**Background**

Press shops and tube fabricators trim and pierce formed panels by laser. A floor-mounted arm takes up the space where fixtures come and go. They need a six-axis 3D laser cutting arm that hangs upside down from a fixed portal over the work. We expect to sell 60 a year.

**Goals**

- With the nozzle pointing straight down 0.7 m above the floor, reach 1.4 m out from the arm's vertical axis, and turn through at least 300° about it.
- Carry 25 kg at the tool flange.
- Move at 180°/s on the first three axes and 360°/s on the last three.
- Return to a taught point within ±0.1 mm at the nozzle.
- Hold the cutting gap on sheet lying up to 8 mm above or below its nominal place, following at 100 mm/s.
- Set the focus over at least 14 mm.
- Renew whatever shields the optics from spatter within five minutes, with the head in place.
- Works cost of €45,000 at most, without laser source and controller, with tooling written off over two years.

**Constraints**

- At most 5.0 m wide, 3.2 m high and 2,000 kg. Fixtures 2.8 m wide pass between the portal's feet.
- Two shifts a day in cutting fume and metal dust, inside the site's interlocked enclosure.
- The site supplies 400 V three-phase, nitrogen at 20 bar, water at 5 bar, and 1,080 nm laser light through a QBH fibre connector.
- Tool face to ISO 9409-1-50-4-M6. Robot safety to ISO 10218-1.
- The arm comes off with the site's lift truck, whose forks are 150 mm wide and 50 mm thick.
- The maker is a medium-sized machine builder with machining, sheet-metal, welding and assembly shops. Its suppliers cover mouldings, forgings, extrusions, all common casting methods, gears, heat treatment, finishing and electronics.

The designer's answer:

**A portal that must not twist**

A 2.8 m fixture with 200 mm to spare each side needs 3.2 m between the feet. With 600 mm foot plates, the columns stand 3.8 m apart.

I take 6,000 N on the mounting pad, about twice the weight of arm and payload. A 300 mm square tube with 10 mm walls has I = 1.63 × 10⁸ mm⁴. Taken as simply supported, it sags 6,000 × 3,800³ / (48 × 210,000 × 1.63 × 10⁸) = 0.20 mm. A 200 mm tube with the same wall would sag 0.71 mm.

Twist matters more. Stretched forwards, the arm puts about 1.2 kN m into the beam, half to each side. The closed box turns 0.6 × 10⁶ × 1,900 / (80,000 × 2.44 × 10⁸) = 0.00006 rad, or 0.11 mm at the wrist. A 300 mm wide-flange beam has less than a hundredth of that torsional stiffness. Doubling the wall of beam and columns would add about 770 kg and break the 2,000 kg limit.

Columns, beam and plates are S235, sawn or plasma-cut and welded. Milling a welded 4.1 m beam needs a large machine, so cost decides against it. The mating plates are faced loose, and shims take up what welding warps. Each beam joint has eight M20 screws, four jack screws for levelling and two dowels.

**How long the links must be**

The shoulder axis lies 2,142 mm above the floor and 75 mm in front of the vertical axis. The laser beam runs 290 mm beyond the wrist centre, and the nozzle tip lies 180 mm below it. The target point therefore needs √(1,035² + 1,262²) = 1,632 mm from shoulder to wrist. The main link is 840 mm, and the forearm's 890 mm with a 215 mm drop gives 916 mm. Together they make 1,756 mm, so the elbow is still bent at the target.

**One link beside the turret**

A forked main link would share the load between two cheeks, but they would have to straddle the shoulder motor and its cover, some 370 mm. A single link on one side leaves the motor free to come out. The price is an offset load on the reducer's output bearing. Its tilt rating must still be checked against that load and axis 1's 2,450 N m peak.

**Leads through the middle, motors beside it**

Axis 1 turns 340°. An outside conduit at 200 mm radius would need about 1.2 m of loose loop, so the leads drop through a tube of 49 mm bore. That rules out a coaxial motor with a solid shaft. The motor stands beside the tube and drives a hollow 36:1 cycloidal reducer through a 30:120 spur pair.

Axes 2 and 3 have coaxial motors with 160:1 and 130:1 cycloidal reducers, and the leads pass them in a conduit.

Axis 4 is hollow for seven leads. A motor parallel to it would take 146 mm of length behind the gears. A 30:45 spiral bevel pair puts the motor at the side instead.

The motors of axes 5 and 6 sit in the forearm, 350 and 452.5 mm behind the wrist, and drive it by belts. At the wrist they would add 1.6 × 9.81 × 0.80 = 13 N m to the shoulder, which has little to spare.

**Torque, axis by axis**

- Axis 1 lifts nothing. Its 980 N m, the reducer's limit, is there for acceleration.
- Axis 2 is the tight one. The payload alone takes 25 × 9.81 × 1.85 = 454 N m. With the arm's own weight I estimate 1,200 N m at full reach, still to be tested. The motor gives 9.55 × 160 × 0.8 = 1,220 N m.
- Axis 3 sees 25 × 9.81 × 1.01 = 248 N m of payload. Its 495 N m leaves the rest for elbow, forearm and wrist.
- Axes 4, 5 and 6 have hollow strain wave units of 76, 55 and 33 N m. For axis 5, 55 / 245 = 0.22 m, so a 25 kg tool must have its centre of mass within about 130 mm of the flange, less what the wrist's own weight takes.

All motors are bought servos with brakes and absolute encoders. The fastest, on axis 6, runs at 720 / 6 × 50 = 6,000 rpm with axis 5 still, its limit.

**Iron above the shoulder, aluminium below**

No axis lifts the base or turret, so they are cast iron and ductile iron, for stiffness. Main link, elbow, forearm and wrist body load axis 2 and are A356.

Over two years there are 120 machines. If a die for the main link cost €60,000, it would put €500 on each, so these housings are sand castings. That allows cores: the main link is a hollow box with 10 mm walls and three 50 mm core holes. It asks for draft and 3 mm of stock on machined faces. Shafts, flanges and head parts are turned or milled from bar.

**A stop that gives way first**

The axis 1 stop is a 22 mm pin at 150 mm radius. The drive's peak of 2,450 N m puts 16.3 kN on it, about 57 mm above its root: 931,000 / 1,040 = 895 MPa. Tempered 42CrMo4 at 40 HRC yields near 1,100 MPa. The pin bears the drive, bends in a worse crash and is replaced. Polyurethane buffers stop axes 2 and 3.

**Following the sheet with the head alone**

The arm could correct the gap itself, but its heavy links would have to follow every ripple. A short slide moves only carriage and head. It has ±10 mm of working stroke and 2 mm more each way to its pads. At 150 mm/s the 2 mm screw turns at 4,500 rpm. A capacitive sensor at the nozzle measures the gap.

**Optics, gas and spatter**

A hand knob moves the focus lens through 16 mm. A motor would add an axis and its lead, and the cost aim rules it out. Water cools the collimator cell.

A 28 × 5 mm glass in a drawer with two screws shields the optics. At 20 bar, over its 22 mm opening, it sees 1.19 × 2 × 11² / 5² = 11.5 MPa. Fused silica breaks near 50 MPa, so each batch of glasses gets a proof test. That is a margin of 4.3, and windows under pressure are usually given 4. A 4 mm glass would see 1.19 × 2 × 11² / 4² = 18 MPa, a margin of 2.8, and a burst could hurt someone. The thicker glass costs a deeper seat, which leaves 1.6 mm of the drawer above it.

**Twist in the cables**

The leads are torsion cable for 360° per metre each way. Axis 1 twists 170° over 0.59 m, axis 4 200° over 0.58 m and axis 6 270° over 0.77 m, at most about 350° per metre. The conduit's 20 mm bore holds a 12 mm and a 7 mm cable and the main link's earth core, which is snug. The two cables end in a junction box in the elbow, so the wrist leads can be changed without touching them.

**Building and lifting it**

The arm is built from the turret outwards. On axes 2 and 3 the reducers go on first, and the motors then cover their hub screws. Fork pockets with 188 × 88 mm openings carry the finished arm. Half of about 250 kg on each bracket gives 1,226 × 148 / 4,030 = 45 MPa at its screw holes, where S235 yields at 235 MPa. The base's cast-iron ledge, 10 mm thick at those screws, must be worked out before anything is lifted. Four M16 screws with slotted shims hold the base to the pad. Slide and head follow, and the nozzle is centred last.

**Check against the brief**

- Reach: met, 1.58 m at 0.7 m height. Turn: met, 340°.
- Payload: to be tested. With its centre of mass at the flange, axis 2 has about 2 % in hand at full reach. A centre 80 mm further out uses that up (20 / 245 = 0.08 m), so longer tools must stay short of full reach. Before release the arm's share must be summed from the weights of its parts; above 1,220 N m in all, axis 2 needs a larger motor and reducer.
- Speed: the gearing allows 210°/s or more on axes 1 to 3 and 420°/s or more on the rest, but speed under load isn't shown. Lifting at full reach at 180°/s takes 1,200 × 3.14 / 0.8 = 4,700 W from motor 2, rated 3,000 W, so its torque curve and duty have to be checked.
- Repeatability: to be tested. On reversal at full reach, the spur pair's 0.2 mm play would give 0.2 / 90 / 36 × 2,170 = 0.13 mm, and the reducers' lost motion would come on top. The controller therefore comes to taught points slowly and from one side, which leaves out the pair's play as well as the reducers' lost motion and costs a moment at each point. The 0.1 mm then allows motor 1 an error of 0.1 / 2,170 × 36 × 4 = 0.0066 rad, or 0.38°, far more than a servo's at rest. The return must still be measured.
- Gap following: stroke met, ±10 mm for ±8 mm, and speed met, 150 mm/s for 100 mm/s; control to be tested.
- Focus: met, 16 mm. Glass change: to be tested.
- Size: met, 4.40 m wide, 2.89 m high, 3.20 m between feet. Mass: estimated 1,550 kg, to be weighed.
- Tool face and size of the fork pockets: met. Lifting: the strength of the base's ledge is still to be worked out. Supply voltage and fibre connector: met. Gas pressure: to be tested, with a margin of 4.3 on the cover glass. Water pressure: to be tested.
- Two-shift life in dust, and ISO 10218-1: to be tested. The elbow's cable window stays open, so everything beneath it relies on its own seals. Dust can also wear the moving leads there, so the window needs a cover, which isn't in the model yet. ISO 10218-1 asks for a risk assessment too.
- Cost: not costed, so the €45,000 isn't shown; suppliers' prices, shop hours and tooling over 120 machines must be added up. Sand castings, loose-faced plates and hand focus serve it.

Other trade-offs remain. The main link meets a fork pocket at about 159° of its 160° forward travel, so the controller keeps it off or the brackets are unscrewed. Swung back onto its bumper, the link clears the conduit by an estimated 12 mm, to be measured on the first arm as the conduit moves. An emergency stop on axis 2 can reach 3,060 N m, above the 2,450 N m that axis 1's bearing takes in service, so the controller keeps normal ramps below that. For an emergency stop the bearing is good for twice as much, 4,900 N m.

design.py (build123d, millimetres) builds the pieces and their assembly, and ends with product, the parts list, where each made piece names the folder of its shop programs. Part 1 of 5:

FILE: design.py
"""Six-axis 3D laser cutting arm, hung upside down under a welded portal."""

import functools
import math
from collections import namedtuple

from build123d import *


# ---------------------------------------------------------------- sizes
STOCK = 3  # machining stock on castings
DRAFT = 1.5
LEAD = 0.5  # lead-in of seats and pilots
PLAY = 0.04  # comes off every pilot
WIDE_PLAY = 0.15  # comes off the wide pilots whose seats are milled
TIGHT, TUBE_TIGHT, RING_TIGHT = 0.045, 0.08, 0.01  # interference of hubs, of thin tubes and of K7 bearing seats
KEY_PLAY = 0.03
FLAT = 0.5  # depth of the flats that set screws bear on
GLAND = 1.6  # room for a 2 mm O-ring
DOWEL_PLAY, SHIM = 0.03, 0.5  # packs of 0.1 leaves set the bevel gears' mesh
DIAMOND_LAND, DIAMOND_TIGHT = 1, 0.012  # of the diamond pin that clocks the elbow on its pilot, as DIN 6321 C
EDGE_BREAK, PLATE_CORNER = 0.5, 2  # where a hand meets a piece that is too large to tumble
PLUG_PITCH = {8: 1, 12: 1.5}  # DIN 906
MARK_D, MARK_DEPTH = 2.5, 1.5  # zero marks, which face each other or a reducer's notch when the axis is at 0

# Portal
SPAN, TUBE, TUBE_WALL, TUBE_R = 3800, 300, 10, 10
BEAM_Z, BEAM_LENGTH, END_T = 2590, 4090, 4.76
PLATE_T, SEAT_PLATE_T, GUSSET_T = 25.4, 31.75, 19.05
CAP_T, SEAT_T, PAD_T = 24, 30, 22  # as faced before welding
PACK_T = 1  # a pack of shims at each bolt takes up what welding warps
PACK_RING, PACK, PACK_SLOT = (21, 56), (70, 80), (23, 28)  # rings under the beam, slotted leaves over the base
FOOT, ANCHOR_D = 600, 24
ANCHORS = [(x, y) for x in (-250, -85, 85, 250) for y in (-250, 250)]
FOOT_GUSSET, PAD_GUSSET, PAD_GUSSET_X = (135, 155), (50, 285), 190
CAP_W, CAP_D = 360, 420
SEAT_TOP = CAP_T + PACK_T + SEAT_T
CAP_Z = BEAM_Z - SEAT_TOP
CAP_X = SPAN / 2 + (CAP_W - TUBE) / 2
CAP_BOLTS = [(x, y) for x in (-140, -50, 50, 140) for y in (-182, 182)]
CAP_DOWELS = [(0, -182), (0, 182)]
CAP_JACKS = [(x, y) for x in (-95, 95) for _, y in CAP_DOWELS]
PAD = 400
HOLD_DOWNS = [(x, y) for x in (-90, 90) for y in (-90, 90)]  # tooling holes

# Axes
SHOULDER_DROP, SHOULDER_OUT, LINK, ELBOW_DROP, FOREARM, FLANGE = 425, 75, 840, 215, 890, 90
MOUNT_Z = BEAM_Z - PAD_T - PACK_T
SHOULDER_Z = MOUNT_Z - SHOULDER_DROP
ELBOW_Z = SHOULDER_Z - LINK
ARM_Z = ELBOW_Z - ELBOW_DROP
WRIST_Y = -SHOULDER_OUT - FOREARM

# Base
BASE_W, BASE_FLANGE, BASE_H, BASE_FLOOR = 343, 30, 152, 127
BASE_R = (143, 122)
BASE_BOLTS = [(x, y) for x in (-140, 140) for y in (-140, 140)]
SLEEVES = [BASE_BOLTS[0], BASE_BOLTS[3]]
BOX_W, BOX_Y, TUNNEL_W, TUNNEL_Z = 190, 245, 150, (-140, -15)
PANEL_T, PANEL_TOP, PANEL_H = 4.76, -6, 198
PANEL_SCREWS = [(x, z) for x in (-83, 83) for z in (-22, -80, -138)]
Socket = namedtuple("Socket", "at shell back flange pitch screw")
SOCKETS = [Socket((38, -110), 57, 52.4, 63.5, 49.2, 4), Socket((-20, -110), 38, 34.9, 44.5, 34.9, 3)]  # MIL-DTL-5015 sizes 36 and 24
EARTH_AT = (-34, 34)
RELEASE_AT = (-58, -128)
BOARD_W, BOARD_H, BOARD_T, BOARD_Z, BOARD_GAP = 130, 56, 1.6, -50, 10
BOARD_HOLES = [(x, y) for x in (-60, 60) for y in (-23, 23)]
BATTERY_X, BATTERY_Z, BATTERY_PITCH = -138, -82, 52
FORK_T, FORK_Z, FORK_X, FORK_Y, LEDGE_X = 12.7, -20, (175, 385), 180, 140
FORK_SCREWS = [(157, y) for y in (-70, 0, 70)]
POCKET, POCKET_WALL, POCKET_X, POCKET_Y = (200, 80, 100), 6, 305, 140
STOP_Y, STOP_W, STOP_TOP, STOP_T, STOP_H, STOP_NOSE = -122, 130, 100, 38.1, 28, (18, 29)
STOP_SCREWS = [(x, -138) for x in (-18, 18)]
BASE_VENT, VENT_R = (-15, -137), 33  # angle and height of the grease outlet of axis 1
BASE_HOLD_DOWNS = [(x, y) for x in (-70, 70) for y in (-70, 70)]  # tooling and drain holes
HARNESS_TUBE = (55, 49, 181)
# Where each lead lies in the harness tube, and its diameter: motors 1 and 2, encoders 1 and 2, the trunk's power and signal cables
HARNESS = [(-8, 13, 10), (-14, -4, 10), (6, 16, 6), (-4, -15, 6), (5, 1, 12), (11, -12, 7)]
GRIP_W, GRIP_Y, GRIP_Z = 66, (86, 100), -70  # the base's harness clamp
GRIP_SCREWS = [(x, sum(GRIP_Y) / 2) for x in (-27, 27)]

# Turret, from its top face
TURRET_DROP = 228
TURRET_Z = MOUNT_Z - TURRET_DROP
HUB_AT = (-SHOULDER_OUT, TURRET_DROP - SHOULDER_DROP)
TURRET_R, TURRET_PARTING, DECK, HUB_R, HUB_X = 146, -52, 72, 113, (45, 105)
GEAR_MODULE, PINION_TEETH, WHEEL_TEETH, BACKLASH = 1.5, 30, 120, 0.1
GEAR_ROOM, GEAR_FLOOR, WHEEL_Z = 192, 38, (-35, -15)
WHEEL_HUB, WHEEL_SEAT = 70.01, 110  # k5 for the bearing, H7 for the reducer's input
WHEEL_BEARING = (70, 90, 10, 5.5)  # 6814: bore, outside, width, balls
WHEEL_BEARING_SEAT = 90.02  # H7: the outer ring's load stands still, so it slides in and floats
PINION_AT = (-90, 67.5)
PINION_CORE = (-94, 70.5)
PINION_ANGLE = math.degrees(math.atan2(PINION_AT[1], PINION_AT[0]))
TURRET_HOLD_DOWNS = [(72, 96), (-72, -96)]  # tooling holes
STOP_PIN_AT, STOP_PIN_D, STOP_PIN_Z, STOP_SLEEVE = (0, 150), 22, (-45, 67), (27, 21)
HANGER_SCREWS, HANGER_Z = [(-22, -36), (-40, -14)], (-92, -83)  # the turret's harness clamp
TURRET_PLUG = ((-62, -58), -52)
EAR_SCREWS = [(128, 84), (112, 106)]
POSTS, POST_L, POST_AF = [(-80, 30), (-30, -80), (40, -76)], 265, 16
SEAM = ((-45, -90), (43, -255))
APRON_T, APRON_X = 4, 50  # the raised field in front of the shoulder motor
WEB_POCKETS, WEB_POCKET_Z = ((-168, -84), (-68, 22)), (-99, -34)
SHELL_END, SHELL_WALL, SHELL_SUNK = -232, 5, 7.5
# x, then front y, rear y, bottom z and top z of the shoulder cover
SHELL_ROWS = [(SHELL_END, -164, 84, -290, -140), (-227, -172, 99, -309, -121), (-217, -180, 116, -327, -103), (-204, -186, 132, -339, -87),
              (-186, -189, 142, -345, -78), (-48, -192, 145, -348, -78), (5, -191, 144, -337, -78), (50, -190, 143, -316, -78)]
TURRET_CLAMP, CLAMP_TURN, CONDUIT_D, CLAMP_RISE = (180, 24), 25, 24, 22

# Main link, from the shoulder
LINK_R, LINK_BACK_R, LINK_FRONT_R, LINK_PARTING, LINK_WALL = (112, 90), 1305, 840, 159, 10
LINK_FACES = (138, 105)
LINK_CREASE = [(130, 180), (0, 196), (-140, 212), (-300, 220), (-440, 219), (-640, 200), (-840, 171), (-950, 160)]
LINK_INSIDE = [(130, 148), (-140, 156), (-340, 152), (-540, 143), (-720, 135), (-950, 130)]
ROOF_W, ROOF_H = 74, 43
CORE_HOLES, CORE_HOLE_D = [(77, -265), (90, -445), (80, -625)], 50
Buffer = namedtuple("Buffer", "d core height spigot screw")  # a steel core in a polyurethane sleeve
BUMPER, ELBOW_BUFFER, BUFFER_SUNK = Buffer(50, 40, 30, 22, 12), Buffer(32, 24, 30, 18, 10), 4
BUMPER_AT, BUMPER_X = (60, -165), 152
LUG_AT, LUG_X, LUG_W, LUG_H = (0, -730), 72, 40, 32
STRAPS = [((102, -72), 246, 13), ((108, -715), 229, -12)]  # middle, height and lean of each pair of bosses
STRAP_T, STRAP_PITCH, STRAP_EARTH = 6.35, 58, (-18, 0)
PLUGS = [((-22, 62), 207), ((-14, -868), 188)]  # grease inlets of axes 2 and 3
OUTLETS = [(176, 30), (145, -30)]  # x and angle of their outlets in the hubs' rims

# Elbow housing, from the elbow
CHEEK, ELBOW_WALL, ELBOW_R, MOTOR_3_X, MOTOR_3_HOLE = 65, 9, 93, 28, 144
BARREL = [(90, -270), (119, -205), (101, -118)]
BARREL_WALL, BARREL_MOUTH = -250, 150
KEEL_Y, KEEL_HALF, KEEL_Z = (-262, -150), 30, -ELBOW_DROP - BARREL[1][0] - 1  # the flat under the barrel
BEVEL_Y, BOSS_TILT, BOSS_FACE, MOTOR_4_FACE = -187, 30, 124, 70
BOSS_SPAN, BOSS_W = (-100, 70), 132
BOSS_SIDES = (-BOSS_W / 2 - 4, BOSS_W / 2 + 2)  # on the parting
WEB_RECESS, WEB_Y = [(-88, 66), (-8, 116), (-88, 116)], (-258, -249)  # corners across and along the boss; mouth and floor
HOOD_SCREWS = [(t, y) for t in (-89, 59) for y in (-55, 55)]
HOOD_H, CAN_H, CAN_R, CAN_PCD, COVER_WALL, COVER_FLANGE = 122, 113, 75, 170, 5, 8
LID_D, LID_T, LID_PCD = 196, 3.04, 178
STOP_RADIUS, STOP_ANGLES = 115, (191, 209)  # the buffers that end folding and opening
PRESSURE_RING = (62, 92, 3.04)  # under the hub screws of axis 3
JUNCTION_BOX, JUNCTION_SCREWS = ((-116, -76), (-78, 38), 72), [(-104, z) for z in (-56, 24)]  # y, z and width
Plug = namedtuple("Plug", "thread d length")
POWER_PLUG, SIGNAL_PLUG, PLUG_DEPTH, ANGLE_PLUG = Plug(17, 21, 50), Plug(12, 15, 42), 7, (30, 24)  # M17 x 1 and M12 x 1, IEC 61076
POWER_GLAND, SIGNAL_GLAND, CONDUIT_GLAND = Plug(16, 20, 22), Plug(12, 15, 18), Plug(25, 30, 20)  # d is across flats
# The box's fixed leads: the side they leave by, then x and z
GLANDS = {"motor 3": (POWER_GLAND, "+Y", (-12, -66)), "encoder 3": (SIGNAL_GLAND, "+Y", (-36, -66)),
          "motor 4": (POWER_GLAND, "-Y", (-21, -66)), "encoder 4": (SIGNAL_GLAND, "-Y", (-44, -66))}
# The leads through axis 4: diameter, plug, its socket on the box, x in the elbow's grip, place in the guide tube, x in the forearm's grip
ArmLead = namedtuple("ArmLead", "d plug socket sill tube floor")
ARM_LEADS = {"encoder 7": ArmLead(4, SIGNAL_PLUG, (-19, 5), -13, (-9.5, 0), -22), "motor 7": ArmLead(6, POWER_PLUG, (3, -58), -6, (-4.5, -6), -15),
             "sensors": ArmLead(4.5, SIGNAL_PLUG, (-33, 27), 1, (-6, 6), -8), "encoder 5": ArmLead(5, SIGNAL_PLUG, (-13, 27), 8, (-1, 0.5), -1),
             "encoder 6": ArmLead(5, SIGNAL_PLUG, (7, 27), 15, (1, 8.5), 6), "motor 5": ArmLead(7, POWER_PLUG, (3, -31), 23, (4, -6.5), 14),
             "motor 6": ArmLead(7, POWER_PLUG, (3, -4), 32, (7.5, 2.5), 23)}
WINDOW_HALF, WINDOW_Z = 41, (-105, 42)
SILL_GRIP_Y, SILL_SCREWS, GRIP_T = -230, [(x, -259) for x in (-6, 24)], 10  # the elbow's grip stands on the window's sill
BUSH_BORE, BUSH_SEAT, BUSH_LIP = 25.5, (50, -12.5), 9  # the bell mouths at both ends of the guide tube
ELBOW_CLAMP = (-180, -54)  # holds the end of the conduit
CASE_R, CASE_Y, CASE_SEAT, CASE_PCD = (52, 59, 63), -146, 100, 114  # the bevel gear case of axis 4
CASE_COVER_T, CASE_DISH, CASE_PLUGS = 5, 22, [(0, v) for v in (-39, 39)]

# Forearm, from its rear face
ROLL_Y = -385
ARM_R, ARM_BORE, ARM_TUBE, ARM_END, ARM_BOX, ARM_HALF = 65, 56, -285, -350, -38, 63
SPLIT_X, BELT_FLOOR, CHANNEL, ARM_COVER_X = 95, 72, 52, 118
MOTOR_5_Y, MOTOR_6_Y, MOTOR_PLATE, MOTOR_PLATE_T = -230, -127.5, (76, 96), 6.35
PLATE_SCREWS = [(y, z) for y in (-26, 26) for z in (-41, 41)]
ARM_COVER_SCREWS = [(y, z) for y in (-85, -200, -320) for z in (-57, 57)]
JOINT_SCREWS, JOINT_DOWELS = [(47, z) for z in (-48, -16, 16, 48)], [(47, z) for z in (-32, 32)]
GUIDE_TUBE = (33, 29, 172)
ARM_FLATS = 151  # across the flange, for the vise
BULKHEAD, GROMMET_X, GROMMET_D, GROMMET_DROP = 9, -16, 60, 16  # closes the tube's front
ARM_FLOOR = 3 - ARM_BORE
ARM_GRIP, ARM_GRIP_SCREWS = (-223, -41), [(x, -223) for x in (32, 44)]  # y and z of the leads in the forearm's grip
HEAD_LEADS = {"motor 7": (0, 3.2), "encoder 7": (-2.6, -2.2), "sensors": (2.7, -2.4)}  # how they lie together through the wrist
COVER_GAP, COVER_STRIP = 1.45, 5  # each cover ends this far from the joint, and a foam strip lies between them
BELT_PITCH, BELT_W, PULLEY_W, SMALL_PULLEY, LARGE_PULLEY = 5, 9, 12, 24, 36  # HTD 5M
BELT_X = (83.5, 96)

# Wrist, from its centre
WRIST_JOINT = ROLL_Y + ARM_END - WRIST_Y
WRIST_R, WRIST_BACK, WRIST_FLOOR, WRIST_WALL, NECK_HALF, NECK_X, DOME_X = 80, 58, 68, 11, 61, 114, 130
WRIST_POST = (92, 0)
WRIST_COVER_SCREWS = [(-52, 52), (-52, -52), (205, 55), (205, -55)]
TILT_R, TILT_FRONT, TILT_REAR, TILT_FLAT = 60, 55, 70, 55
MITRE_MODULE, MITRE_TEETH, MITRE_ROOM = 1.5, 32, 54
SLEEVE_X, SLEEVE_D, SHAFT_D, SHAFT_X = (39, 94), 27, 10, (19, 118)
SHAFT_KEYS, SHAFT_KEY, WRIST_TUBE = (27.5, 103), (3, 12, 1.8), (16, 14, 151)  # middles; width, length and depth
SHAFT_SEAL, FLANGE_SEAL = (SHAFT_D, 19, 7), (WRIST_TUBE[0], 24, 4)
SEAL_BACK = SLEEVE_X[0] + 7 + SHAFT_SEAL[2]
TILT_PLUGS = 31
NOSE_L = 30
TOOL_D, TOOL_PCD, TOOL_PILOT, TOOL_T = 63, 50, 31.5, 14  # ISO 9409-1-50-4-M6

# Height slide, from its back
SENSOR_L, SPACER_L, SLIDE_W, SLIDE_BACK, SLIDE_Z = 45, 28, 44, 12, (-90, 58)
STROKE, OVERTRAVEL, STOP_PAD = 10, 2, (8, 2)
SLIDE_Y = WRIST_Y - FLANGE - SENSOR_L - SPACER_L
SLIDE_SCREWS = [(x, z) for x in (-14, 14) for z in (-28, 28)]
SLIDE_DOWELS, MOUNT_DOWELS, RAIL_PINS = [(-14, -14), (14, 14)], [(x, -6) for x in (-6, 6)], [(-7.5, z) for z in (-38, 40)]
AMPLIFIER, AMPLIFIER_SCREWS, AMPLIFIER_SOCKET = (44, 30, (-64, -46)), [(x, -55) for x in (-8, 8)], (10, -55)
LEAD_SLOT, HEAD_GRIP, HEAD_GRIP_X = (16, 18), (10, 22, 4), -27  # the head's leads are laid into the spacer's side
RAIL_MID, RAIL_L, RAIL_H = 4, 100, 13
RAIL_SCREWS = [(0, RAIL_MID + 25 * k) for k in (-1.5, -0.5, 0.5, 1.5)]
BLOCK_SCREWS = [(x, z) for x in (-10, 10) for z in (-10, 10)]
CARRIAGE_Z, SCREW_Y, SCREW_LEAD, NUT_Z, MOUNT_TOP, THRUST_Z = (-36, 44), -42, 2, 36, 128, 61
STOP_PADS = [(x, -55) for x in (-15, 15)]
RETAINER_D, RETAINER_T = 28.4, 1.9
SCREW_END, COUPLING_Z = 4.5, 90  # the M6 lock nuts pass over this end of the ball screw
MOUNT_SCREWS, NUT_SCREWS = [(x, -6) for x in (-13, 13)], [(0, SCREW_Y + y) for y in (-11, 11)]

# Cutting head, from the laser beam
HEAD_OUT, HEAD_W, HEAD_Z, HEAD_BORE, HEAD_SEAT, BEAM_BORE = 127, 48, (-84, 99), 36, -48.5, 22
JACKET_BORE, JACKET_Z, SOCKET_PILOT, CELL_FLANGE = 38, 70, 43, (94, 97)
CHEEK_SCREWS = [(y, z) for y in (-18, 18) for z in (-30, 38)]
SOCKET_SCREWS = [(x, y) for x in (-19, 19) for y in (-19, 19)]
KNOB_Z, FOCUS_THROW, FOCUS_Z, COLLIMATOR_Z, LENS_D, LENS_T = -17, 8, -40, 45, 30, 8
KNOB_PCD, KNOB_TURN, KNOB_STOP, DRAWER_SCREWS = 33, 30, (2, 4.1), [(x, -68) for x in (-15, 15)]  # the stop pin's size and depth
DRAWER_Z, DRAWER, WINDOW_D, WINDOW_T = -56, (42, 10, 42), 28, 5
DRAWER_FRONT, DRAWER_PIN_X, GLASS_Z, GLASS_SEAL = 8, 14.5, -57.7, (23, 30, 3.2)
CENTRING_ROOM, CENTRING_DEPTH, CENTRING_PLAY, CERAMIC_PINS = 31, 6, 0.8, [(x, 0) for x in (-9.4, 9.4)]
PORTS = [(-9, 75), (9, 75), (9, 14), (0, -68)]  # water in, water out, purge air, cutting gas
JACKET_RINGS, TUBE_TOP, CERAMIC_Z, NOZZLE_Z, TIP_Z = (64, 87), 137, -120, -140, -180

# ISO metric screws: pitch, clearance hole, head, counterbore, key
Metric = namedtuple("Metric", "pitch clear head recess key")
M = {3: Metric(0.5, 3.4, 5.5, 6.5, 2.5), 4: Metric(0.7, 4.5, 7, 8, 3), 5: Metric(0.8, 5.5, 8.5, 10, 4),
     6: Metric(1, 6.6, 10, 11, 5), 8: Metric(1.25, 9, 13, 15, 6), 10: Metric(1.5, 11, 16, 18, 8),
     12: Metric(1.75, 13.5, 18, 20, 10), 16: Metric(2, 17.5, 24, 26, 14), 20: Metric(2.5, 22, 30, 33, 17)}


def ring(pcd, count, phase=0, centre=(0, 0)):
    turns = [math.radians(phase + 360 * k / count) for k in range(count)]
    return tuple((centre[0] + pcd / 2 * math.cos(t), centre[1] + pcd / 2 * math.sin(t)) for t in turns)


def paired(pcd, angles, spread):
    return tuple(ring(pcd, 1, a + s)[0] for a in angles for s in (-spread, spread))


def about(centre, points):
    return [(centre[0] + u, centre[1] + v) for u, v in points]


def square(pitch):
    return [(u * pitch / 2, v * pitch / 2) for u in (-1, 1) for v in (-1, 1)]


# Servo motors, from the mounting face
Servo = namedtuple("Servo", "name width pcd screw flange pilot spigot shaft reach key stator brake encoder grams")
SERVO_130 = Servo("AC servo 130 flange 400 V 3 kW 9.55 N m", 130, 145, 8, 12, 110, 5, 22, 50, 6, 140, 50, 35, 11000)
SERVO_100 = Servo("AC servo 100 flange 400 V 1.5 kW 4.77 N m", 100, 115, 8, 10, 95, 3, 19, 40, 6, 112, 40, 28, 5500)
SERVO_80 = Servo("AC servo 80 flange 400 V 750 W 2.39 N m", 80, 90, 6, 8, 70, 3, 16, 35, 5, 88, 34, 24, 3000)
SERVO_60 = Servo("AC servo 60 flange 400 V 400 W 1.27 N m", 60, 70, 5, 7, 50, 3, 14, 30, 5, 70, 30, 20, 1600)
SERVO_40 = Servo("brushless servo 40 flange 48 V 100 W 0.32 N m", 40, 46, 4, 5, 30, 2.5, 8, 25, 0, 62, 33, 22, 600)

# Reducers with their output bearing, from the mounting face towards the hub
Reducer = namedtuple("Reducer", "name ratio rear rear_d flange flange_d front front_d holes screw hub hub_d taps tap bore grams cover dowels notch",
                     defaults=[0, (), None])
REDUCER_1 = Reducer("hollow cycloidal reducer 36:1 980 N m", 36, -8, 200, (0, 35), 274, 74, 236,
                    ring(254, 12, PINION_ANGLE + 15), 10, 81, 180, ring(150, 12), 12, 71, 24000, notch=180)
REDUCER_2 = Reducer("cycloidal reducer 160:1 1225 N m", 160, -12, 190, (0, 17), 222, 48, 188,
                    ring(204, 16, 11.25), 8, 60, 160, paired(132, (0, 90, 180, 270), 17), 12, 36.1, 13000, 7, notch=180)
REDUCER_3 = Reducer("cycloidal reducer 130:1 560 N m", 130, -10, 130, (0, 13), 159, 42, 130,
                    ring(144, 12, 15), 6, 52, 104, ring(76, 12, 15), 8, 30.1, 6700, dowels=ring(76, 1), notch=0)
REDUCER_4 = Reducer("hollow strain wave reducer 50:1 76 N m", 50, -5, 120, (0, 20), 156, 38, 126,
                    ring(142, 12, 15), 6, 44, 104, ring(84, 8, 22.5), 6, 50.1, 3800, 3.5, notch=90)
REDUCER_5 = Reducer("hollow strain wave reducer 50:1 55 N m", 50, -13, 92, (-9, 0), 112, 11, 92,
                    ring(102, 8, 22.5), 4, 26, 86, paired(76, (90, 270), 30) + ring(76, 2, 90), 5, 38.1, 1400)
REDUCER_6 = Reducer("hollow strain wave reducer 50:1 33 N m", 50, -6, 60, (0, 10), 93, 18, 70,
                    ring(82, 8, 22.5), 4, 23, 58, ring(46, 8, 22.5), 4, 26.1, 800, dowels=ring(46, 1, 225))
HUB_DOWEL = {REDUCER_3: 6, REDUCER_6: 4}
CARRIER_2_X, CARRIER_3_X = LINK_FACES[0] - REDUCER_2.hub, LINK_FACES[1] - REDUCER_3.hub
CARRIER_1_Z, CARRIER_4_Y = REDUCER_1.hub - TURRET_DROP, ROLL_Y + SHOULDER_OUT + REDUCER_4.hub
TILT_X = WRIST_FLOOR - REDUCER_5.hub

# ---------------------------------------------------------------- features
Cut = namedtuple("Cut", "kind at size depth words")
CUTS = {}  # the machined features of each piece, in their order
WAYS = {"X": (1, 0, 0), "Y": (0, 1, 0), "Z": (0, 0, 1)}
_building = []


def piece(make):
    """Builds a piece once, and keeps its machined features and threads."""
    @functools.cache
    @functools.wraps(make)
    def built(*sizes):
        _building.append([])
        shape = make(*sizes)
        CUTS[id(shape)] = _building.pop()
        return shape
    return built


def cuts(shape):
    return CUTS.get(id(shape), [])


def on(side, level, points=((0, 0),)):
    """Places on a face that looks to that side; a point is (y, z), (x, z) or (x, y)."""
    axis, normal = side[1], Vector(WAYS[side[1]]) * (1 if side[0] == "+" else -1)
    spots = [{"X": (level, u, v), "Y": (u, level, v), "Z": (u, v, level)}[axis] for u, v in points]
    return [Plane(spot, WAYS["Y" if axis == "X" else "X"], normal) for spot in spots]


def at(side, level, point=(0, 0)):
    return on(side, level, [point])[0]


def over(plane, level, points=((0, 0),)):
    return [Plane(plane.from_local_coords((u, v, level)), plane.x_dir, plane.z_dir) for u, v in points]


def radial(frame, r, angle, z=0):
    """A place on a cylinder about the frame's Z that looks outwards."""
    way = Vector(*ring(2, 1, angle)[0])
    return Plane(frame.location * Plane(way * r + Vector(0, 0, z), (0, 0, 1), way).location)


def outline(corners):
    """A face in XY through corners (x, y) or (x, y, radius)."""
    face = Face(Wire.make_polygon([c[:2] for c in corners]))
    for corner in corners:
        if len(corner) > 2:
            face = face.fillet_2d(corner[2], [face.vertices().sort_by_distance(corner[:2])[0]])
    return face if face.normal_at().Z > 0 else -face


def panel(x0, x1, y0, y1, r=0):
    return outline([(x, y, r) if r else (x, y) for x, y in ((x0, y0), (x1, y0), (x1, y1), (x0, y1))])


def disc(d, centre=(0, 0)):
    return Face(Wire.make_circle(d / 2, Plane((*centre, 0))))


def lathed(profile):
    """A solid of revolution about Z through (radius, z)."""
    return Solid.revolve(Plane.XZ * outline(profile), 360, Axis.Z)


def block(x0, x1, y0, y1, z0, z1):
    return Solid.make_box(x1 - x0, y1 - y0, z1 - z0, Plane((x0, y0, z0)))


def drawn(face, up, down=0):
    """A face drawn out from the parting with draft, both ways."""
    rim, way = face.outer_wire(), face.normal_at()
    end = lambda h: rim.offset_2d(-abs(h) * math.tan(math.radians(DRAFT)), kind=Kind.INTERSECTION).moved(Pos(way * h))
    halves = [Solid.make_loft([rim, end(h)], ruled=True) for h in (up, -down) if h]
    return halves[0].fuse(halves[1]) if len(halves) > 1 else halves[0]


def _cut(kind, places, size, depth, tool, **words):
    _building[-1].append(Cut(kind, places, size, depth, words))
    if tool:
        add([tool.moved(place.location) for place in places], mode=Mode.SUBTRACT)


def _hole(d, depth, pointed, point=140):
    return [(d / 2, -depth), (0, -depth - (d / 2 / math.tan(math.radians(point / 2)) if pointed else 0))]


def drilled(places, d, depth, through=True, point=140, jig=False):
    _cut("drill", places, d, depth, lathed([(0, 0), (d / 2, 0), *_hole(d, depth, not through, point)]), through=through, jig=jig)


def tapped(places, d, depth, through=False, jig=False, pitch=None):
    pitch = pitch or M[d].pitch
    core, deep = round(d - pitch + 0.01, 1), depth if through else depth + math.ceil(3 * pitch)
    end = _hole(d, depth, False) if through else [(d / 2, -depth), (core / 2, -depth), *_hole(core, deep, True)]
    _cut("tap", places, d, depth, lathed([(0, 0), (d / 2, 0), *end]), through=through, core=core, deep=deep, pitch=pitch, jig=jig)


def ported(places, d, depth):
    """A grease way, its mouth tapped for a flush plug."""
    core, thread = d - PLUG_PITCH[d], d + 3
    tool = lathed([(0, 2), (d / 2, 2), (d / 2, -thread), (core / 2, -thread), *_hole(core, depth, True, 118)])
    _cut("tap", places, d, thread, tool, through=False, core=core, deep=depth, pitch=PLUG_PITCH[d], jig=True)


def marked(place):
    drilled([place.offset(1)], MARK_D, MARK_DEPTH + 1, through=False, point=118, jig=True)


def reamed(places, d, depth, through=False):
    core = round(d - (0.2 if d <= 13 else 0.5), 1)
    end = _hole(d, depth, False) if through else [(d / 2, -depth), (core / 2, -depth), *_hole(core, depth + 1, True)]
    _cut("ream", places, d, depth, lathed([(0, 0), (d / 2, 0), *end]), through=through, core=core, deep=depth + (not through))


def jig_reamed(places, d, depth):
    """An H7 seat that is drilled and reamed through a template: it ends in the drill's cone."""
    core = d - 0.5
    _cut("ream", places, d, depth, lathed([(0, 0), (d / 2, 0), (d / 2, -depth), *_hole(core, depth, True, 118)]), through=False, core=core, deep=depth)


def bored(places, d, depth, through=False, cored=0):
    """A round recess with a flat floor; cored is the hole that is already there."""
    _cut("recess", places, d, depth, lathed([(0, 0), (d / 2, 0), *_hole(d, depth, False)]), through=through, cored=cored)


def seated(places, d, depth, through=False, cored=0, lead=LEAD):
    """An H7 seat with its lead-in."""
    tool = lathed([(0, 0), (d / 2 + lead, 0), (d / 2, -lead), *_hole(d, depth, False)])
    _cut("seat", places, d, depth, tool, through=through, cored=cored, lead=lead)


def spotfaced(places, d, height, cored=0):
    bored([place.offset(height) for place in places], d, height, cored=cored)


def counterbored(places, screw, depth, sunk=None):
    """For a socket screw through that depth, its head sunk."""
    sunk = sunk or screw + 0.5
    bored(places, M[screw].recess, sunk)
    drilled([place.offset(-sunk) for place in places], M[screw].clear, depth - sunk)


def pocketed(places, w, h, r, depth):
    _cut("pocket", places, (w, h, r), depth, Solid.extrude(panel(-w / 2, w / 2, -h / 2, h / 2, r), (0, 0, -depth)))


def recessed(place, corners, r, depth):
    """A three-cornered pocket."""
    _cut("triangle", [place], (corners, r), depth, Solid.extrude(outline([(*c, r) for c in corners]), (0, 0, -depth)))


def led_in(place, w, h, r):
    """The chamfer round a pocket's mouth."""
    rims = [Plane.XY.offset(z) * panel(-w / 2 - out, w / 2 + out, -h / 2 - out, h / 2 + out, r + out) for z, out in ((0, LEAD), (-LEAD - 0.1, -0.1))]
    _cut("chamfer", [place], (w, h, r), LEAD, Solid.make_loft([rim.outer_wire() for rim in rims], ruled=True))


def eased(places, d):
    """Breaks the edge of a round mouth."""
    _cut("mouth", places, d, EDGE_BREAK, lathed([(0, 0), (d / 2 + EDGE_BREAK, 0), (d / 2, -EDGE_BREAK), (0, -EDGE_BREAK)]))


def break_section(edge=0):
    """What is taken off an edge at x = edge, with the metal towards -X."""
    return [(edge - EDGE_BREAK, 0), (edge + 1, 0), (edge + 1, -EDGE_BREAK - 1)]


def round_broken(place, d):
    """Breaks the rim of a round face."""
    _cut("rim", [place], d, EDGE_BREAK, lathed(break_section(d / 2)))


def broken(place, corners):
    """Breaks the straight edges of a face, clockwise from corner to corner."""
    for a, b in zip(corners, corners[1:]):
        start, run = Vector(a), Vector(b) - Vector(a)
        way = run.normalized()
        section = Plane(start - way, (-way.Y, way.X, 0), way) * outline(break_section())
        _cut("edge", [place], (a, b), EDGE_BREAK, Solid.extrude(section, run + way * 2))


def dressed(plate):
    """Breaks the rims of a plate's two faces."""
    under, *_, top = plate.faces().filter_by(Plane.XY).sort_by(Axis.Z)
    chamfer(under.outer_wire().edges() + top.outer_wire().edges(), EDGE_BREAK)


def faced(place, w, h, stock=STOCK + 5):
    """Takes all that stands above the face, within w by h."""
    _cut("face", [place.offset(stock)], (w, h), stock, block(-w / 2, w / 2, -h / 2, h / 2, -stock, 0))


def stepped(places, w, h, depth):
    """A rebate, open at its ends."""
    _cut("step", places, (w, h), depth, block(-w / 2, w / 2, -h / 2, h / 2, -depth, 0))


def trimmed(place, w, h, r, depth, margin, through=False):
    """Leaves w by h standing, and takes the margin round it."""
    rim = panel(-w / 2 - margin, w / 2 + margin, -h / 2 - margin, h / 2 + margin) - panel(-w / 2, w / 2, -h / 2, h / 2, r)
    _cut("trim", [place], (w, h, r), depth, Solid.extrude(rim.face(), (0, 0, -depth)), margin=margin, through=through)


def turned(profile):
    """The turned body about Z, through (radius, z)."""
    _cut("turn", [Plane.XY], profile, 0, None)
    revolve(Plane.XZ * outline(profile), Axis.Z)


def threaded(d, pitch, start, end, male):
    """A screw-cut thread on Z, from its mouth."""
    _cut("thread", [Plane.XY.offset(start)], d, start - end, None, pitch=pitch, male=male)


def threads(shape):
    found = [(c, p) for c in cuts(shape) if c.kind in ("tap", "thread") for p in c.at]
    return [{"male": c.words.get("male", False), "d": c.size, "pitch": c.words["pitch"],
             "from": list(p.origin), "to": list(p.origin - p.z_dir * c.depth)} for c, p in found]


# ---------------------------------------------------------------- portal
def tube_section(w, h, wall, r):
    return panel(-w / 2, w / 2, -h / 2, h / 2, r) - panel(wall - w / 2, w / 2 - wall, wall - h / 2, h / 2 - wall, r - wall)


@piece
def make_column():
    with BuildPart() as column:
        extrude(tube_section(TUBE, TUBE, TUBE_WALL, TUBE_R), CAP_Z - PLATE_T, dir=(0, 0, 1))
    return column.part


@piece
def make_beam():
    with BuildPart() as beam:
        extrude(Plane.YZ * tube_section(TUBE, TUBE, TUBE_WALL, TUBE_R), BEAM_LENGTH / 2, both=True)
        drilled(on("-Z", -TUBE / 2, [(TUBE, 0)]), 8, TUBE_WALL)  # vent
    return beam.part


@piece
def make_end_cover():
    with BuildPart() as cover:
        with BuildSketch():
            RectangleRounded(TUBE, TUBE, TUBE_R)
        extrude(amount=END_T)
    return cover.part


@piece
def make_foot_plate():
    with BuildPart() as plate:
        with BuildSketch():
            RectangleRounded(FOOT, FOOT, PLATE_CORNER)
        extrude(amount=PLATE_T)
        dressed(plate)
        drilled(on("+Z", PLATE_T, ANCHORS), ANCHOR_D, PLATE_T)
        drilled(on("+Z", PLATE_T), ANCHOR_D, PLATE_T)  # vent and drain
        eased(on("+Z", PLATE_T, ANCHORS), ANCHOR_D)
    return plate.part


def gusset(reach, height):
    with BuildPart() as plate:
        with BuildSketch():
            Polygon((0, 0), (reach, 0), (reach, 4), (4, height), (0, height), align=None)
        extrude(amount=GUSSET_T)
    return plate.part


@piece
def make_foot_gusset():
    return gusset(*FOOT_GUSSET)


@piece
def make_pad_gusset():
    return gusset(*PAD_GUSSET)


def faced_plate(plate, w, h, plate_t, thickness):
    """A plate whose top is faced while it is loose, with its tooling holes."""
    extrude(panel(-w / 2, w / 2, -h / 2, h / 2, PLATE_CORNER), plate_t)
    drilled(on("+Z", plate_t, HOLD_DOWNS), 15, 9.5, through=False, point=118)
    drilled(on("+Z", plate_t, HOLD_DOWNS), M[6].clear, plate_t)
    faced(at("+Z", thickness), w, h, plate_t - thickness)
    dressed(plate)


@piece
def make_cap_plate():
    with BuildPart() as plate:
        faced_plate(plate, CAP_W, CAP_D, PLATE_T, CAP_T)
        tapped(on("+Z", CAP_T, CAP_BOLTS), 20, CAP_T, through=True)
        reamed(on("+Z", CAP_T, CAP_DOWELS), 16, CAP_T, through=True)
        eased(on("-Z", 0, CAP_BOLTS), 20)
    return plate.part


@piece
def make_seat_plate():
    """Its top faces the cap plate. Four jack screws level it and are backed off once shim washers fill the gaps; then it is bolted and reamed."""
    with BuildPart() as plate:
        faced_plate(plate, CAP_W, CAP_D, SEAT_PLATE_T, SEAT_T)
        counterbored(on("-Z", 0, CAP_BOLTS), 20, SEAT_T)
        eased(on("-Z", 0, CAP_BOLTS), M[20].recess)
        reamed(on("-Z", 0, CAP_DOWELS), 16, SEAT_T, through=True)
        tapped(on("-Z", 0, CAP_JACKS), 12, SEAT_T, through=True)
    return plate.part


@piece
def make_pad():
    """The shims at its four bolts are chosen with a precision level, so that the base lies on one plane."""
    with BuildPart() as pad:
        faced_plate(pad, PAD, PAD, PLATE_T, PAD_T)
        tapped(on("+Z", PAD_T, BASE_BOLTS), 16, PAD_T, through=True)
        jig_reamed(on("+Z", PAD_T, SLEEVES), 22, 5)
        eased(on("+Z", PAD_T, SLEEVES), 22)
    return pad.part


# ---------------------------------------------------------------- base
@functools.cache
def base_body():
    with BuildPart() as body:
        top = Plane.XY.offset(STOCK)
        add(drawn(-(top * panel(-BASE_W / 2, BASE_W / 2, -BASE_W / 2, BASE_W / 2, 25)), BASE_FLANGE + STOCK + 2))
        add(lathed([(0, 0), (BASE_R[0] + 4, 0), (BASE_R[0], -BASE_FLANGE), (BASE_R[1], -BASE_H - STOCK), (0, -BASE_H - STOCK)]))
        add(drawn(-(top * panel(-BOX_W / 2, BOX_W / 2, 40, BOX_Y + 5.9, 6)), BASE_H + 2 * STOCK))
        add(drawn(-(top * panel(BATTERY_X - 5, -90, -40, 40, 5)), 128))
    return body.part


@functools.cache
def base_room():
    with BuildPart() as room:
        floor = STOCK - BASE_FLOOR
        add(lathed([(0, 10), (BASE_R[0] - 14, 10), (BASE_R[0] - 15, -BASE_FLANGE - 10), (BASE_R[1] - 8, floor, 8), (0, floor)]))
        extrude(Plane.XZ.offset(-60) * panel(3 - TUNNEL_W / 2, TUNNEL_W / 2 - 3, floor + 1, TUNNEL_Z[1] - 3, 10), 85, dir=(0, 1, 0))
        extrude(Plane.XZ.offset(-140) * panel(-TUNNEL_W / 2, TUNNEL_W / 2, *TUNNEL_Z, 10), BOX_Y - 125, dir=(0, 1, 0))
    return room.part


def base_wall(angle, z):
    r = BASE_R[0] + (BASE_R[1] - BASE_R[0]) * (z + BASE_FLANGE) / (BASE_FLANGE - BASE_H - STOCK)
    return radial(Plane.XY, r, angle, z)


@piece
def make_base():
    with BuildPart() as base:
        add(base_body())
        add(base_room(), mode=Mode.SUBTRACT)
        faced(at("-Z", -BASE_H, (0, 60)), 270, 390)
        seated(on("-Z", -BASE_H), REDUCER_1.hub_d, CARRIER_1_Z + BASE_H)
        seated(on("-Z", CARRIER_1_Z), HARNESS_TUBE[0], -BASE_FLOOR - CARRIER_1_Z + STOCK, through=True)
        drilled(on("-Z", -BASE_H - STOCK, BASE_HOLD_DOWNS), 15, 9, through=False, point=118)
        drilled(on("-Z", -BASE_H - STOCK, BASE_HOLD_DOWNS), M[6].clear, BASE_H - BASE_FLOOR + 2 * STOCK + 1)
        drilled(on("-Z", CARRIER_1_Z, REDUCER_1.taps), M[12].clear, -BASE_FLOOR - CARRIER_1_Z + STOCK)
        ledge = FORK_SCREWS + [(-x, y) for x, y in FORK_SCREWS]
        spotfaced(on("-Z", -BASE_FLANGE, BASE_BOLTS), 34, STOCK)
        spotfaced(on("-Z", -BASE_FLANGE, ledge), 19.5, STOCK)
        faced(at("+Z", 0, (0, 40)), BASE_W + 4, 430)
        spotfaced(on("+Z", -BASE_FLOOR), 180, STOCK + 1)
        tapped(on("+Z", -BASE_FLOOR, [EARTH_AT]), 6, 11)
        pocketed(on("+Z", STOCK + 2 - BASE_FLOOR, [(0, sum(GRIP_Y) / 2)]), GRIP_W + 8, 22, 10, STOCK + 2)
        tapped(on("+Z", -BASE_FLOOR, GRIP_SCREWS), 5, 11)
        pocketed(on("+Z", 0, [(s * (LEDGE_X + 22), 0) for s in (-1, 1)]), 44, 204, 10, -FORK_Z)
        drilled(on("+Z", FORK_Z, ledge), M[10].clear, BASE_FLANGE + FORK_Z)
        drilled(on("+Z", 0, BASE_BOLTS), M[16].clear, BASE_FLANGE)
        seated(on("+Z", 0, SLEEVES), 22, 12)
        faced(at("+Y", BOX_Y, (0, -BASE_H / 2)), BOX_W + 4, BASE_H + 4)
        tapped(on("+Y", BOX_Y, PANEL_SCREWS), 5, 10)
        pocketed(on("-Y", STOP_Y - 8, [(0, STOP_H / 2 - BASE_H - 6)]), STOP_W + 4, STOP_H + 14, 10, 8)
        tapped(on("-Y", STOP_Y, STOP_SCREWS), 10, 20)
        pocketed(on("-X", BATTERY_X - 6, [(0, BATTERY_Z - 5)]), 100, 90, 10, 6)
        bored(on("-X", BATTERY_X, [(0, BATTERY_Z)]), 48, 26, through=True)
        tapped(on("-X", BATTERY_X, about((0, BATTERY_Z), square(BATTERY_PITCH))), 4, 7)
        drilled(on("-Z", CARRIER_1_Z, ring(2 * VENT_R, 1, BASE_VENT[0])), 5, BASE_VENT[1] - CARRIER_1_Z, through=False)
        vent = base_wall(*BASE_VENT)
        ported([vent], 12, round(math.hypot(vent.origin.X, vent.origin.Y)) - VENT_R)
        marked(base_wall(REDUCER_1.notch, 6 - BASE_H))
    return base.part


@piece
def make_guide_sleeve():
    r, top = (22 - PLAY) / 2, 16 + PACK_T
    with BuildPart() as sleeve:
        turned([(8.5, 0), (r - LEAD, 0), (r, LEAD), (r, top - LEAD), (r - LEAD, top), (8.5, top)])
    return sleeve.part


@piece
def make_fork_plate():
    """Carries two fork pockets; the bracket is unscrewed after lifting where axis 2 is to use the last degree of its range."""
    (x0, x1), tongue = FORK_X, 90
    with BuildPart() as plate:
        half = [(LEDGE_X + 1, tongue, 5), (x0, tongue, 2), (x0, FORK_Y, 5), (x1, FORK_Y, 5)]
        extrude(outline(half + [(x, -y, r) for x, y, r in half[::-1]]), FORK_T)
        dressed(plate)
        tapped(on("+Z", FORK_T, FORK_SCREWS), 10, FORK_T, through=True)
    return plate.part


@piece
def make_fork_pocket():
    w, length, h = POCKET
    with BuildPart() as pocket:
        extrude(Plane.XZ * tube_section(w, h, POCKET_WALL, 2 * POCKET_WALL), length / 2, both=True)
    return pocket.part


@piece
def make_connector_plate():
    """Flat in XY; y is the height on the base."""
    with BuildPart() as plate:
        with BuildSketch():
            with Locations((0, PANEL_TOP - PANEL_H / 2)):
                RectangleRounded(BOX_W - 4, PANEL_H, 5)
            with Locations(*PANEL_SCREWS):
                Circle(M[5].clear / 2, mode=Mode.SUBTRACT)
            for socket in SOCKETS:
                with Locations(socket.at):
                    Circle(socket.back / 2 + 0.4, mode=Mode.SUBTRACT)
            with Locations(RELEASE_AT):
                Circle(6.4, mode=Mode.SUBTRACT)
        extrude(amount=PANEL_T)
        for socket in SOCKETS:
            tapped(on("+Z", PANEL_T, about(socket.at, square(socket.pitch))), socket.screw, PANEL_T, through=True)
        tapped(on("+Z", PANEL_T, about((0, BOARD_Z), BOARD_HOLES)), 3, PANEL_T, through=True)
    return plate.part


@piece
def make_encoder_board():
    with BuildPart() as board:
        with BuildSketch():
            Rectangle(BOARD_W, BOARD_H)
            with Locations(*BOARD_HOLES):
                Circle(1.6, mode=Mode.SUBTRACT)
        extrude(amount=BOARD_T)
    return board.part


@piece
def make_stop_block():
    """Fixed stop of axis 1, flat in XY; y is the height on the base, and its back lies on z = 0."""
    wide, long = STOP_NOSE
    half = [(wide / 2, -long, 2), (wide / 2, 0, 5), (STOP_W / 2, 0, 2), (STOP_TOP / 2, STOP_H, 2)]
    with BuildPart() as stop:
        extrude(outline(half + [(-x, y, r) for x, y, r in half[::-1]]), STOP_T)
        counterbored(on("+Z", STOP_T, about((0, BASE_H), STOP_SCREWS)), 10, STOP_T, 11)
    return stop.part


@piece
def make_stop_pin():
    """Tough, not hard: it bears the drive's peak torque, bends in a crash, and is then replaced."""
    (z0, z1), r = STOP_PIN_Z, (STOP_PIN_D - PLAY) / 2
    with BuildPart() as pin:
        turned([(0, z0), (r - 1, z0), (r, z0 + 1), (r, z1 - 1), (r - 1, z1), (0, z1)])
    return pin.part


@piece
def make_harness_tube():
    """Pressed in down to its collar; keeps the leads off the gears and carries the lip seal."""
    (d, bore, length), seat = HARNESS_TUBE, 20
    r = d / 2
    with BuildPart() as tube:
        turned([(bore / 2, 1.5 - length), (bore / 2 + 1.5, -length), (r - 0.6, -length), (r - 0.1, 1 - length), (r - 0.1, -seat - 1),
                (r + TUBE_TIGHT / 2, -seat), (r + TUBE_TIGHT / 2, 0), (r + 3, 0), (r + 3, 3), (bore / 2 + 1.5, 3), (bore / 2, 1.5)])
    return tube.part


@piece
def make_guide_tube():
    """Pressed into the forearm up to its shoulder; takes the leads through the gear case and carries its lip seal."""
    (d, bore, length), seat = GUIDE_TUBE, 16
    r = (d + TUBE_TIGHT) / 2
    with BuildPart() as tube:
        turned([(bore / 2, LEAD - length), (bore / 2 + LEAD, -length), (d / 2, -length), (d / 2 + 0.5, 1.5 - length), (d / 2 + 0.5, -seat), (r, -seat),
                (r, -LEAD), (r - LEAD, 0), (bore / 2 + LEAD, 0), (bore / 2, -LEAD)])
    return tube.part


@piece
def make_tube_bush():
    """Bell mouth in the guide tube's front, where the leads fan out."""
    bore, spigot, neck, r = BUSH_BORE / 2, GUIDE_TUBE[1] / 2 - 0.15, GUIDE_TUBE[0] / 2 - LEAD, BUSH_BORE / 2 + BUSH_LIP
    with BuildPart() as mouth:
        turned([(bore, LEAD - 10), (bore + LEAD, -10), (spigot - 0.3, -10), (spigot, -9), (spigot, 0), (neck, 0), (neck, 2), (r, 2),
                (r, BUSH_LIP), (bore, BUSH_LIP, BUSH_LIP - 1)])
    return mouth.part


# ---------------------------------------------------------------- turret
def hub_profile(r, top):
    """Round about axis 2 below, and widening with draft up to the deck; in (y, z)."""
    (y, z), lean = HUB_AT, math.radians(DRAFT / 1.4)
    u, v, wide = r * math.cos(lean), r * math.sin(lean), (top - HUB_AT[1]) * math.tan(lean) + r / math.cos(lean)
    with BuildSketch() as profile:
        with BuildLine():
            ThreePointArc((y - u, z - v), (y, z - r), (y + u, z - v))
            Polyline((y + u, z - v), (y + wide, top), (y - wide, top), (y - u, z - v))
        make_face()
    return profile.face()

@functools.cache
def turret_body():
    parting, up, down = Plane.XY.offset(TURRET_PARTING), STOCK - TURRET_PARTING, DECK + STOCK + TURRET_PARTING
    (x0, z0), (x1, z1) = SEAM
    side = [(x0 - 22, TURRET_PARTING), (x1 - 2.5, z1 + 8), (HUB_X[0] - STOCK + 1, -320), (HUB_X[1] + 2, -320), (HUB_X[1] + 7, TURRET_PARTING)]
    with BuildPart() as hub:
        extrude(Plane.YZ.offset(-100) * hub_profile(HUB_R, TURRET_PARTING), 220, dir=(1, 0, 0))
        extrude(Plane.XZ.offset(-60) * outline(side), 280, dir=(0, -1, 0), mode=Mode.INTERSECT)
        field = Solid.extrude(Plane.XZ.offset(150) * outline([*side[:2], (APRON_X, TURRET_PARTING)]), (0, -80, 0))
        add(Solid.extrude(Plane.YZ.offset(-100) * hub_profile(HUB_R + APRON_T, TURRET_PARTING), (220, 0, 0)) & field)
        front = HUB_AT[0] - HUB_R + 14
        plan = lambda z, x, y: Plane.XY.offset(z) * outline([(-120, 60), (-120, y), (x, y, 8), (x, 60)])
        loft([plan(-DECK - 2, HUB_X[0] - 8, front), plan(-325, HUB_X[0] - STOCK + 1.5, front - 5)], ruled=True, mode=Mode.SUBTRACT)
    with BuildPart() as body:
        add(drawn(parting * disc(2 * TURRET_R), up, down))
        add(drawn(parting * panel(PINION_AT[0] - 73, PINION_AT[0] + 73, PINION_AT[1] - 73, PINION_AT[1] + 73, 18), up - 30, down))
        add(drawn(parting * panel(-24, 24, 100, STOP_PIN_AT[1] + 21, 18), up, down))
        add(drawn(parting * outline([(70, 40), (144, 50, 8), (144, 96, 14), (118, 124, 14), (60, 110)]), up, down))
        add(drawn(parting * panel(90, 145, -156, -60, 6), 18, 15))
        brow = [(STOCK - 14, panel(-88, 104, -142, 20, 62)), (-26, panel(-104, 109, -172, 22, 56)), (-40, panel(-116, 111, -188, 24, 50)),
                (TURRET_PARTING, panel(-120, 112.5, -192, 25, 48)), (-DECK - STOCK, panel(-112, 111, -191, 24, 48))]
        loft([Plane.XY.offset(z) * face for z, face in brow], ruled=True)
        edge = hub.part.bounding_box().min.Y
        loft([parting * panel(side[0][0], APRON_X, edge, -150), parting.offset(24) * panel(-48, APRON_X - 3, -172, -150)], ruled=True)
        add(hub.part)
    return body.part


@functools.cache
def turret_room():
    """The gear chamber as cast, and two pockets under the deck."""
    chamber = lathed([(0, 10), (GEAR_ROOM / 2 - STOCK, 10), (GEAR_ROOM / 2 - STOCK - 2, STOCK - GEAR_FLOOR, 6), (0, STOCK - GEAR_FLOOR)])
    pockets = [[(28, -62, 8), (-40, -56, 20), (-66, -16, 8), (-134, -16, 8), (-100, -90, 20), (-100, -170, 36), (28, -170, 10)],
               [(-8, 64, 8), (48, 50, 8), (132, 56, 8), (132, 90, 10), (112, 110, 10), (60, 108), (24, 128, 20), (-8, 132, 8)]]
    return Compound([chamber, *(drawn(Plane.XY.offset(-DECK - STOCK - 1) * outline(p), 22) for p in pockets)])


@functools.cache
def turret_cores():
    """The recess for reducer 2, two pockets that lighten the web behind it, and the pinion's room."""
    bore, rim = REDUCER_2.hub_d / 2 - STOCK, REDUCER_2.front_d / 2 + 2 - STOCK
    floor, ledge = CARRIER_2_X + STOCK, HUB_X[1] - 18 + STOCK
    with BuildPart() as rooms:
        for y0, y1 in WEB_POCKETS:
            extrude(Plane.YZ.offset(20) * panel(y0, y1, *WEB_POCKET_Z, 8), 58, dir=(1, 0, 0))
        add(lathed([(0, -DECK - 2), (GEAR_ROOM / 2 + 14, -DECK - 2), (GEAR_ROOM / 2 + 14, 0), (0, 0)]), mode=Mode.SUBTRACT)
        add(at("+X", 0, HUB_AT) * lathed([(0, floor), (bore - 1, floor), (bore, ledge), (rim - 1, ledge), (rim, 125), (0, 125)]))
        add(at("-Z", -DECK, PINION_CORE) * lathed([(0, -57), (18, -57, 4), (19, 10), (0, 10)]))
    return rooms.part


@piece
def make_turret():
    deck = DECK + STOCK
    with BuildPart() as turret:
        add(turret_body())
        add([turret_room(), turret_cores()], mode=Mode.SUBTRACT)
        faced(at("+Z", 0, (0, 13)), 300, 322)
        bored(on("+Z", 0), GEAR_ROOM, GEAR_FLOOR, cored=GEAR_ROOM - 24)
        seated(on("+Z", 0), REDUCER_1.rear_d, 1 - REDUCER_1.rear, cored=GEAR_ROOM)
        spotfaced(on("+Z", -GEAR_FLOOR), GEAR_ROOM - 16, STOCK + 1)
        bored(on("+Z", -GEAR_FLOOR), 60, deck - GEAR_FLOOR, through=True)
        bored(on("+Z", -GEAR_FLOOR), 83, 12, cored=60)
        seated(on("+Z", -GEAR_FLOOR), WHEEL_BEARING_SEAT, 10, cored=83)
        seated(on("+Z", -GEAR_FLOOR - 12), 72, 7, cored=60)
        tapped(on("+Z", 0, REDUCER_1.holes), 10, 18)
        tapped(on("+Z", 0, EAR_SCREWS), 6, 12)
        drilled(on("+Z", STOCK, TURRET_HOLD_DOWNS), M[6].clear, deck - 20 + STOCK)
        reamed(on("+Z", 0, [STOP_PIN_AT]), STOP_PIN_D, -STOP_PIN_Z[0])
        pocketed(on("-Z", -deck, [(PINION_AT[0], 20)]), 160, 256, 10, STOCK)
        seated(on("-Z", -DECK, [PINION_AT]), SERVO_130.pilot, SERVO_130.spigot + GLAND)
        bored(on("-Z", -DECK + SERVO_130.spigot + GLAND, [PINION_AT]), 53, 53)
        spotfaced([at("-Z", *TURRET_PLUG[::-1])], 30, STOCK + 1)
        tapped([at("-Z", *TURRET_PLUG[::-1])], 10, -GEAR_FLOOR - TURRET_PLUG[1], through=True)
        tapped(on("-Z", -DECK, ring(SERVO_130.pcd, 4, 45, PINION_AT)), 8, 15)
        spotfaced(on("+X", HUB_X[1], [HUB_AT]), 2 * HUB_R + 14, 8, cored=REDUCER_2.front_d - 6)
        bored(on("+X", HUB_X[1], [HUB_AT]), REDUCER_2.front_d + 4, 18, cored=REDUCER_2.hub_d - 12)
        seated(on("+X", HUB_X[1] - 18, [HUB_AT]), REDUCER_2.hub_d, HUB_X[1] - 18 - CARRIER_2_X)
        bored(on("+X", CARRIER_2_X, [HUB_AT]), 40, CARRIER_2_X - HUB_X[0] + 8, through=True)
        seated(on("+X", CARRIER_2_X, [HUB_AT]), 50, 7, cored=40)
        drilled(on("+X", CARRIER_2_X, about(HUB_AT, REDUCER_2.taps)), M[12].clear, CARRIER_2_X - HUB_X[0] + 8)
        spotfaced(on("-X", HUB_X[0], [HUB_AT]), 190, 12, cored=40)
        seated(on("-X", HUB_X[0], [HUB_AT]), SERVO_130.pilot, SERVO_130.spigot + 0.5, cored=40)
        bored(on("-X", HUB_X[0], about(HUB_AT, REDUCER_2.taps)), M[12].recess, 13)
        tapped(on("-X", HUB_X[0], ring(SERVO_130.pcd, 4, 45, HUB_AT)), 8, 15)
        tapped(on("-X", HUB_X[0], about(HUB_AT, POSTS)), 10, 17)
        tapped(on("-Z", -DECK, HANGER_SCREWS), 5, 10, jig=True)
        marked(at("-Y", HUB_AT[0] - HUB_R, (HUB_X[1] - 6, HUB_AT[1])))
    return turret.part


def shell_solid(wall):
    """The shoulder cover's skin, or with a wall the room inside it; the wall thickens towards the rim, which feeds it."""
    sections = []
    for k, (x, y0, y1, z0, z1) in enumerate(SHELL_ROWS):
        inset = wall * (0.3, 0.55, 0.7, 0.85, 0.9, 1.3, 1.45, 1.55)[k]
        x += wall * (1, 0.95, 0.8, 0.6, 0.2, 0, 0, 1)[k]
        round_ = min(z1 - z0 - 2 * inset - 45, HUB_AT[1] - z0 - inset) - (40, 20, 8, 0)[min(k, 3)]
        corners = [(y0 + inset, z0 + inset, round_), (y1 - inset, z0 + inset, 45 - inset),
                   (y1 - inset, z1 - inset, 8 - inset), (y0 + inset, z1 - inset, 8 - inset)]
        sections.append(Plane.YZ.offset(x) * outline(corners))
    return Solid.make_loft([s.outer_wire() for s in sections], ruled=True)


@functools.cache
def shell_body():
    (x0, z0), (x1, z1) = SEAM
    kept = [(SHELL_END - 1, z0 - 4), (x0 - 3, z0), (x1 - 5, z1), (x1 - 7, -360), (SHELL_END - 1, -360)]
    with BuildPart() as body:
        add(shell_solid(0))
        extrude(Plane.XZ * outline(kept), 200, both=True, mode=Mode.INTERSECT)
        sink = lathed([(0, 1), (8, 1), (7.5, -SHELL_SUNK), (0, -SHELL_SUNK)])
        add([post * sink for post in on("-X", SHELL_END, about(HUB_AT, POSTS))], mode=Mode.SUBTRACT)
    return body.part


@functools.cache
def shell_room():
    seat = HUB_X[0] - POST_L
    with BuildPart() as room:
        add(shell_solid(SHELL_WALL))
        add([post * lathed([(0, SHELL_END), (13, SHELL_END), (11.5, seat), (0, seat)]) for post in on("+X", 0, about(HUB_AT, POSTS))], mode=Mode.SUBTRACT)
    return room.part


@piece
def make_shoulder_cover():
    with BuildPart() as cover:
        add(shell_body())
        add(shell_room(), mode=Mode.SUBTRACT)
        drilled(on("-X", SHELL_END + SHELL_SUNK, about(HUB_AT, POSTS)), 7.5, HUB_X[0] - POST_L - SHELL_END - SHELL_SUNK)
    return cover.part


@piece
def make_cover_post():
    with BuildPart() as post:
        with BuildSketch():
            RegularPolygon(POST_AF / 2, 6, major_radius=False)
        extrude(amount=POST_L)
        tapped(on("-Z", 0), 10, 17)
        tapped(on("+Z", POST_L), 6, 14)
    return post.part


@piece
def make_conduit_bracket():
    """Its tongue stays in front of the main link, also when the bumper's sleeve is crushed."""
    (x, y), (a, b) = TURRET_CLAMP, EAR_SCREWS
    rear = y + 12
    with BuildPart() as bracket:
        extrude(outline([(b[0] - 16, b[1], 4), (a[0] - 4, a[1] - 16, 4), (x - 30, y - 18, 4), (x + 34, y - 18, 8),
                         (x + 34, rear, 8), (a[0] + 22, rear, 8), (a[0] + 14, b[1] - 8, 8), (b[0] + 4, b[1] + 18, 8)]), STRAP_T)
        drilled(on("+Z", STRAP_T, EAR_SCREWS), M[6].clear, STRAP_T)
        tapped(on("+Z", STRAP_T, [TURRET_CLAMP]), 6, STRAP_T, through=True)
    return bracket.part


# ---------------------------------------------------------------- main link
def along(table, z):
    """A smooth curve through the (z, x) of a table."""
    slope = lambda k: (table[min(k + 1, len(table) - 1)][1] - table[max(k - 1, 0)][1]) / (table[min(k + 1, len(table) - 1)][0] - table[max(k - 1, 0)][0])
    k = next((k for k in range(len(table) - 2) if z >= table[k + 1][0]), len(table) - 2)
    (z0, a), (z1, b) = table[k], table[k + 1]
    t, h = (z - z0) / (z1 - z0), z1 - z0
    return (1 + 2 * t) * (1 - t) ** 2 * a + t * (1 - t) ** 2 * h * slope(k) + t * t * (3 - 2 * t) * b + t * t * (t - 1) * h * slope(k + 1)
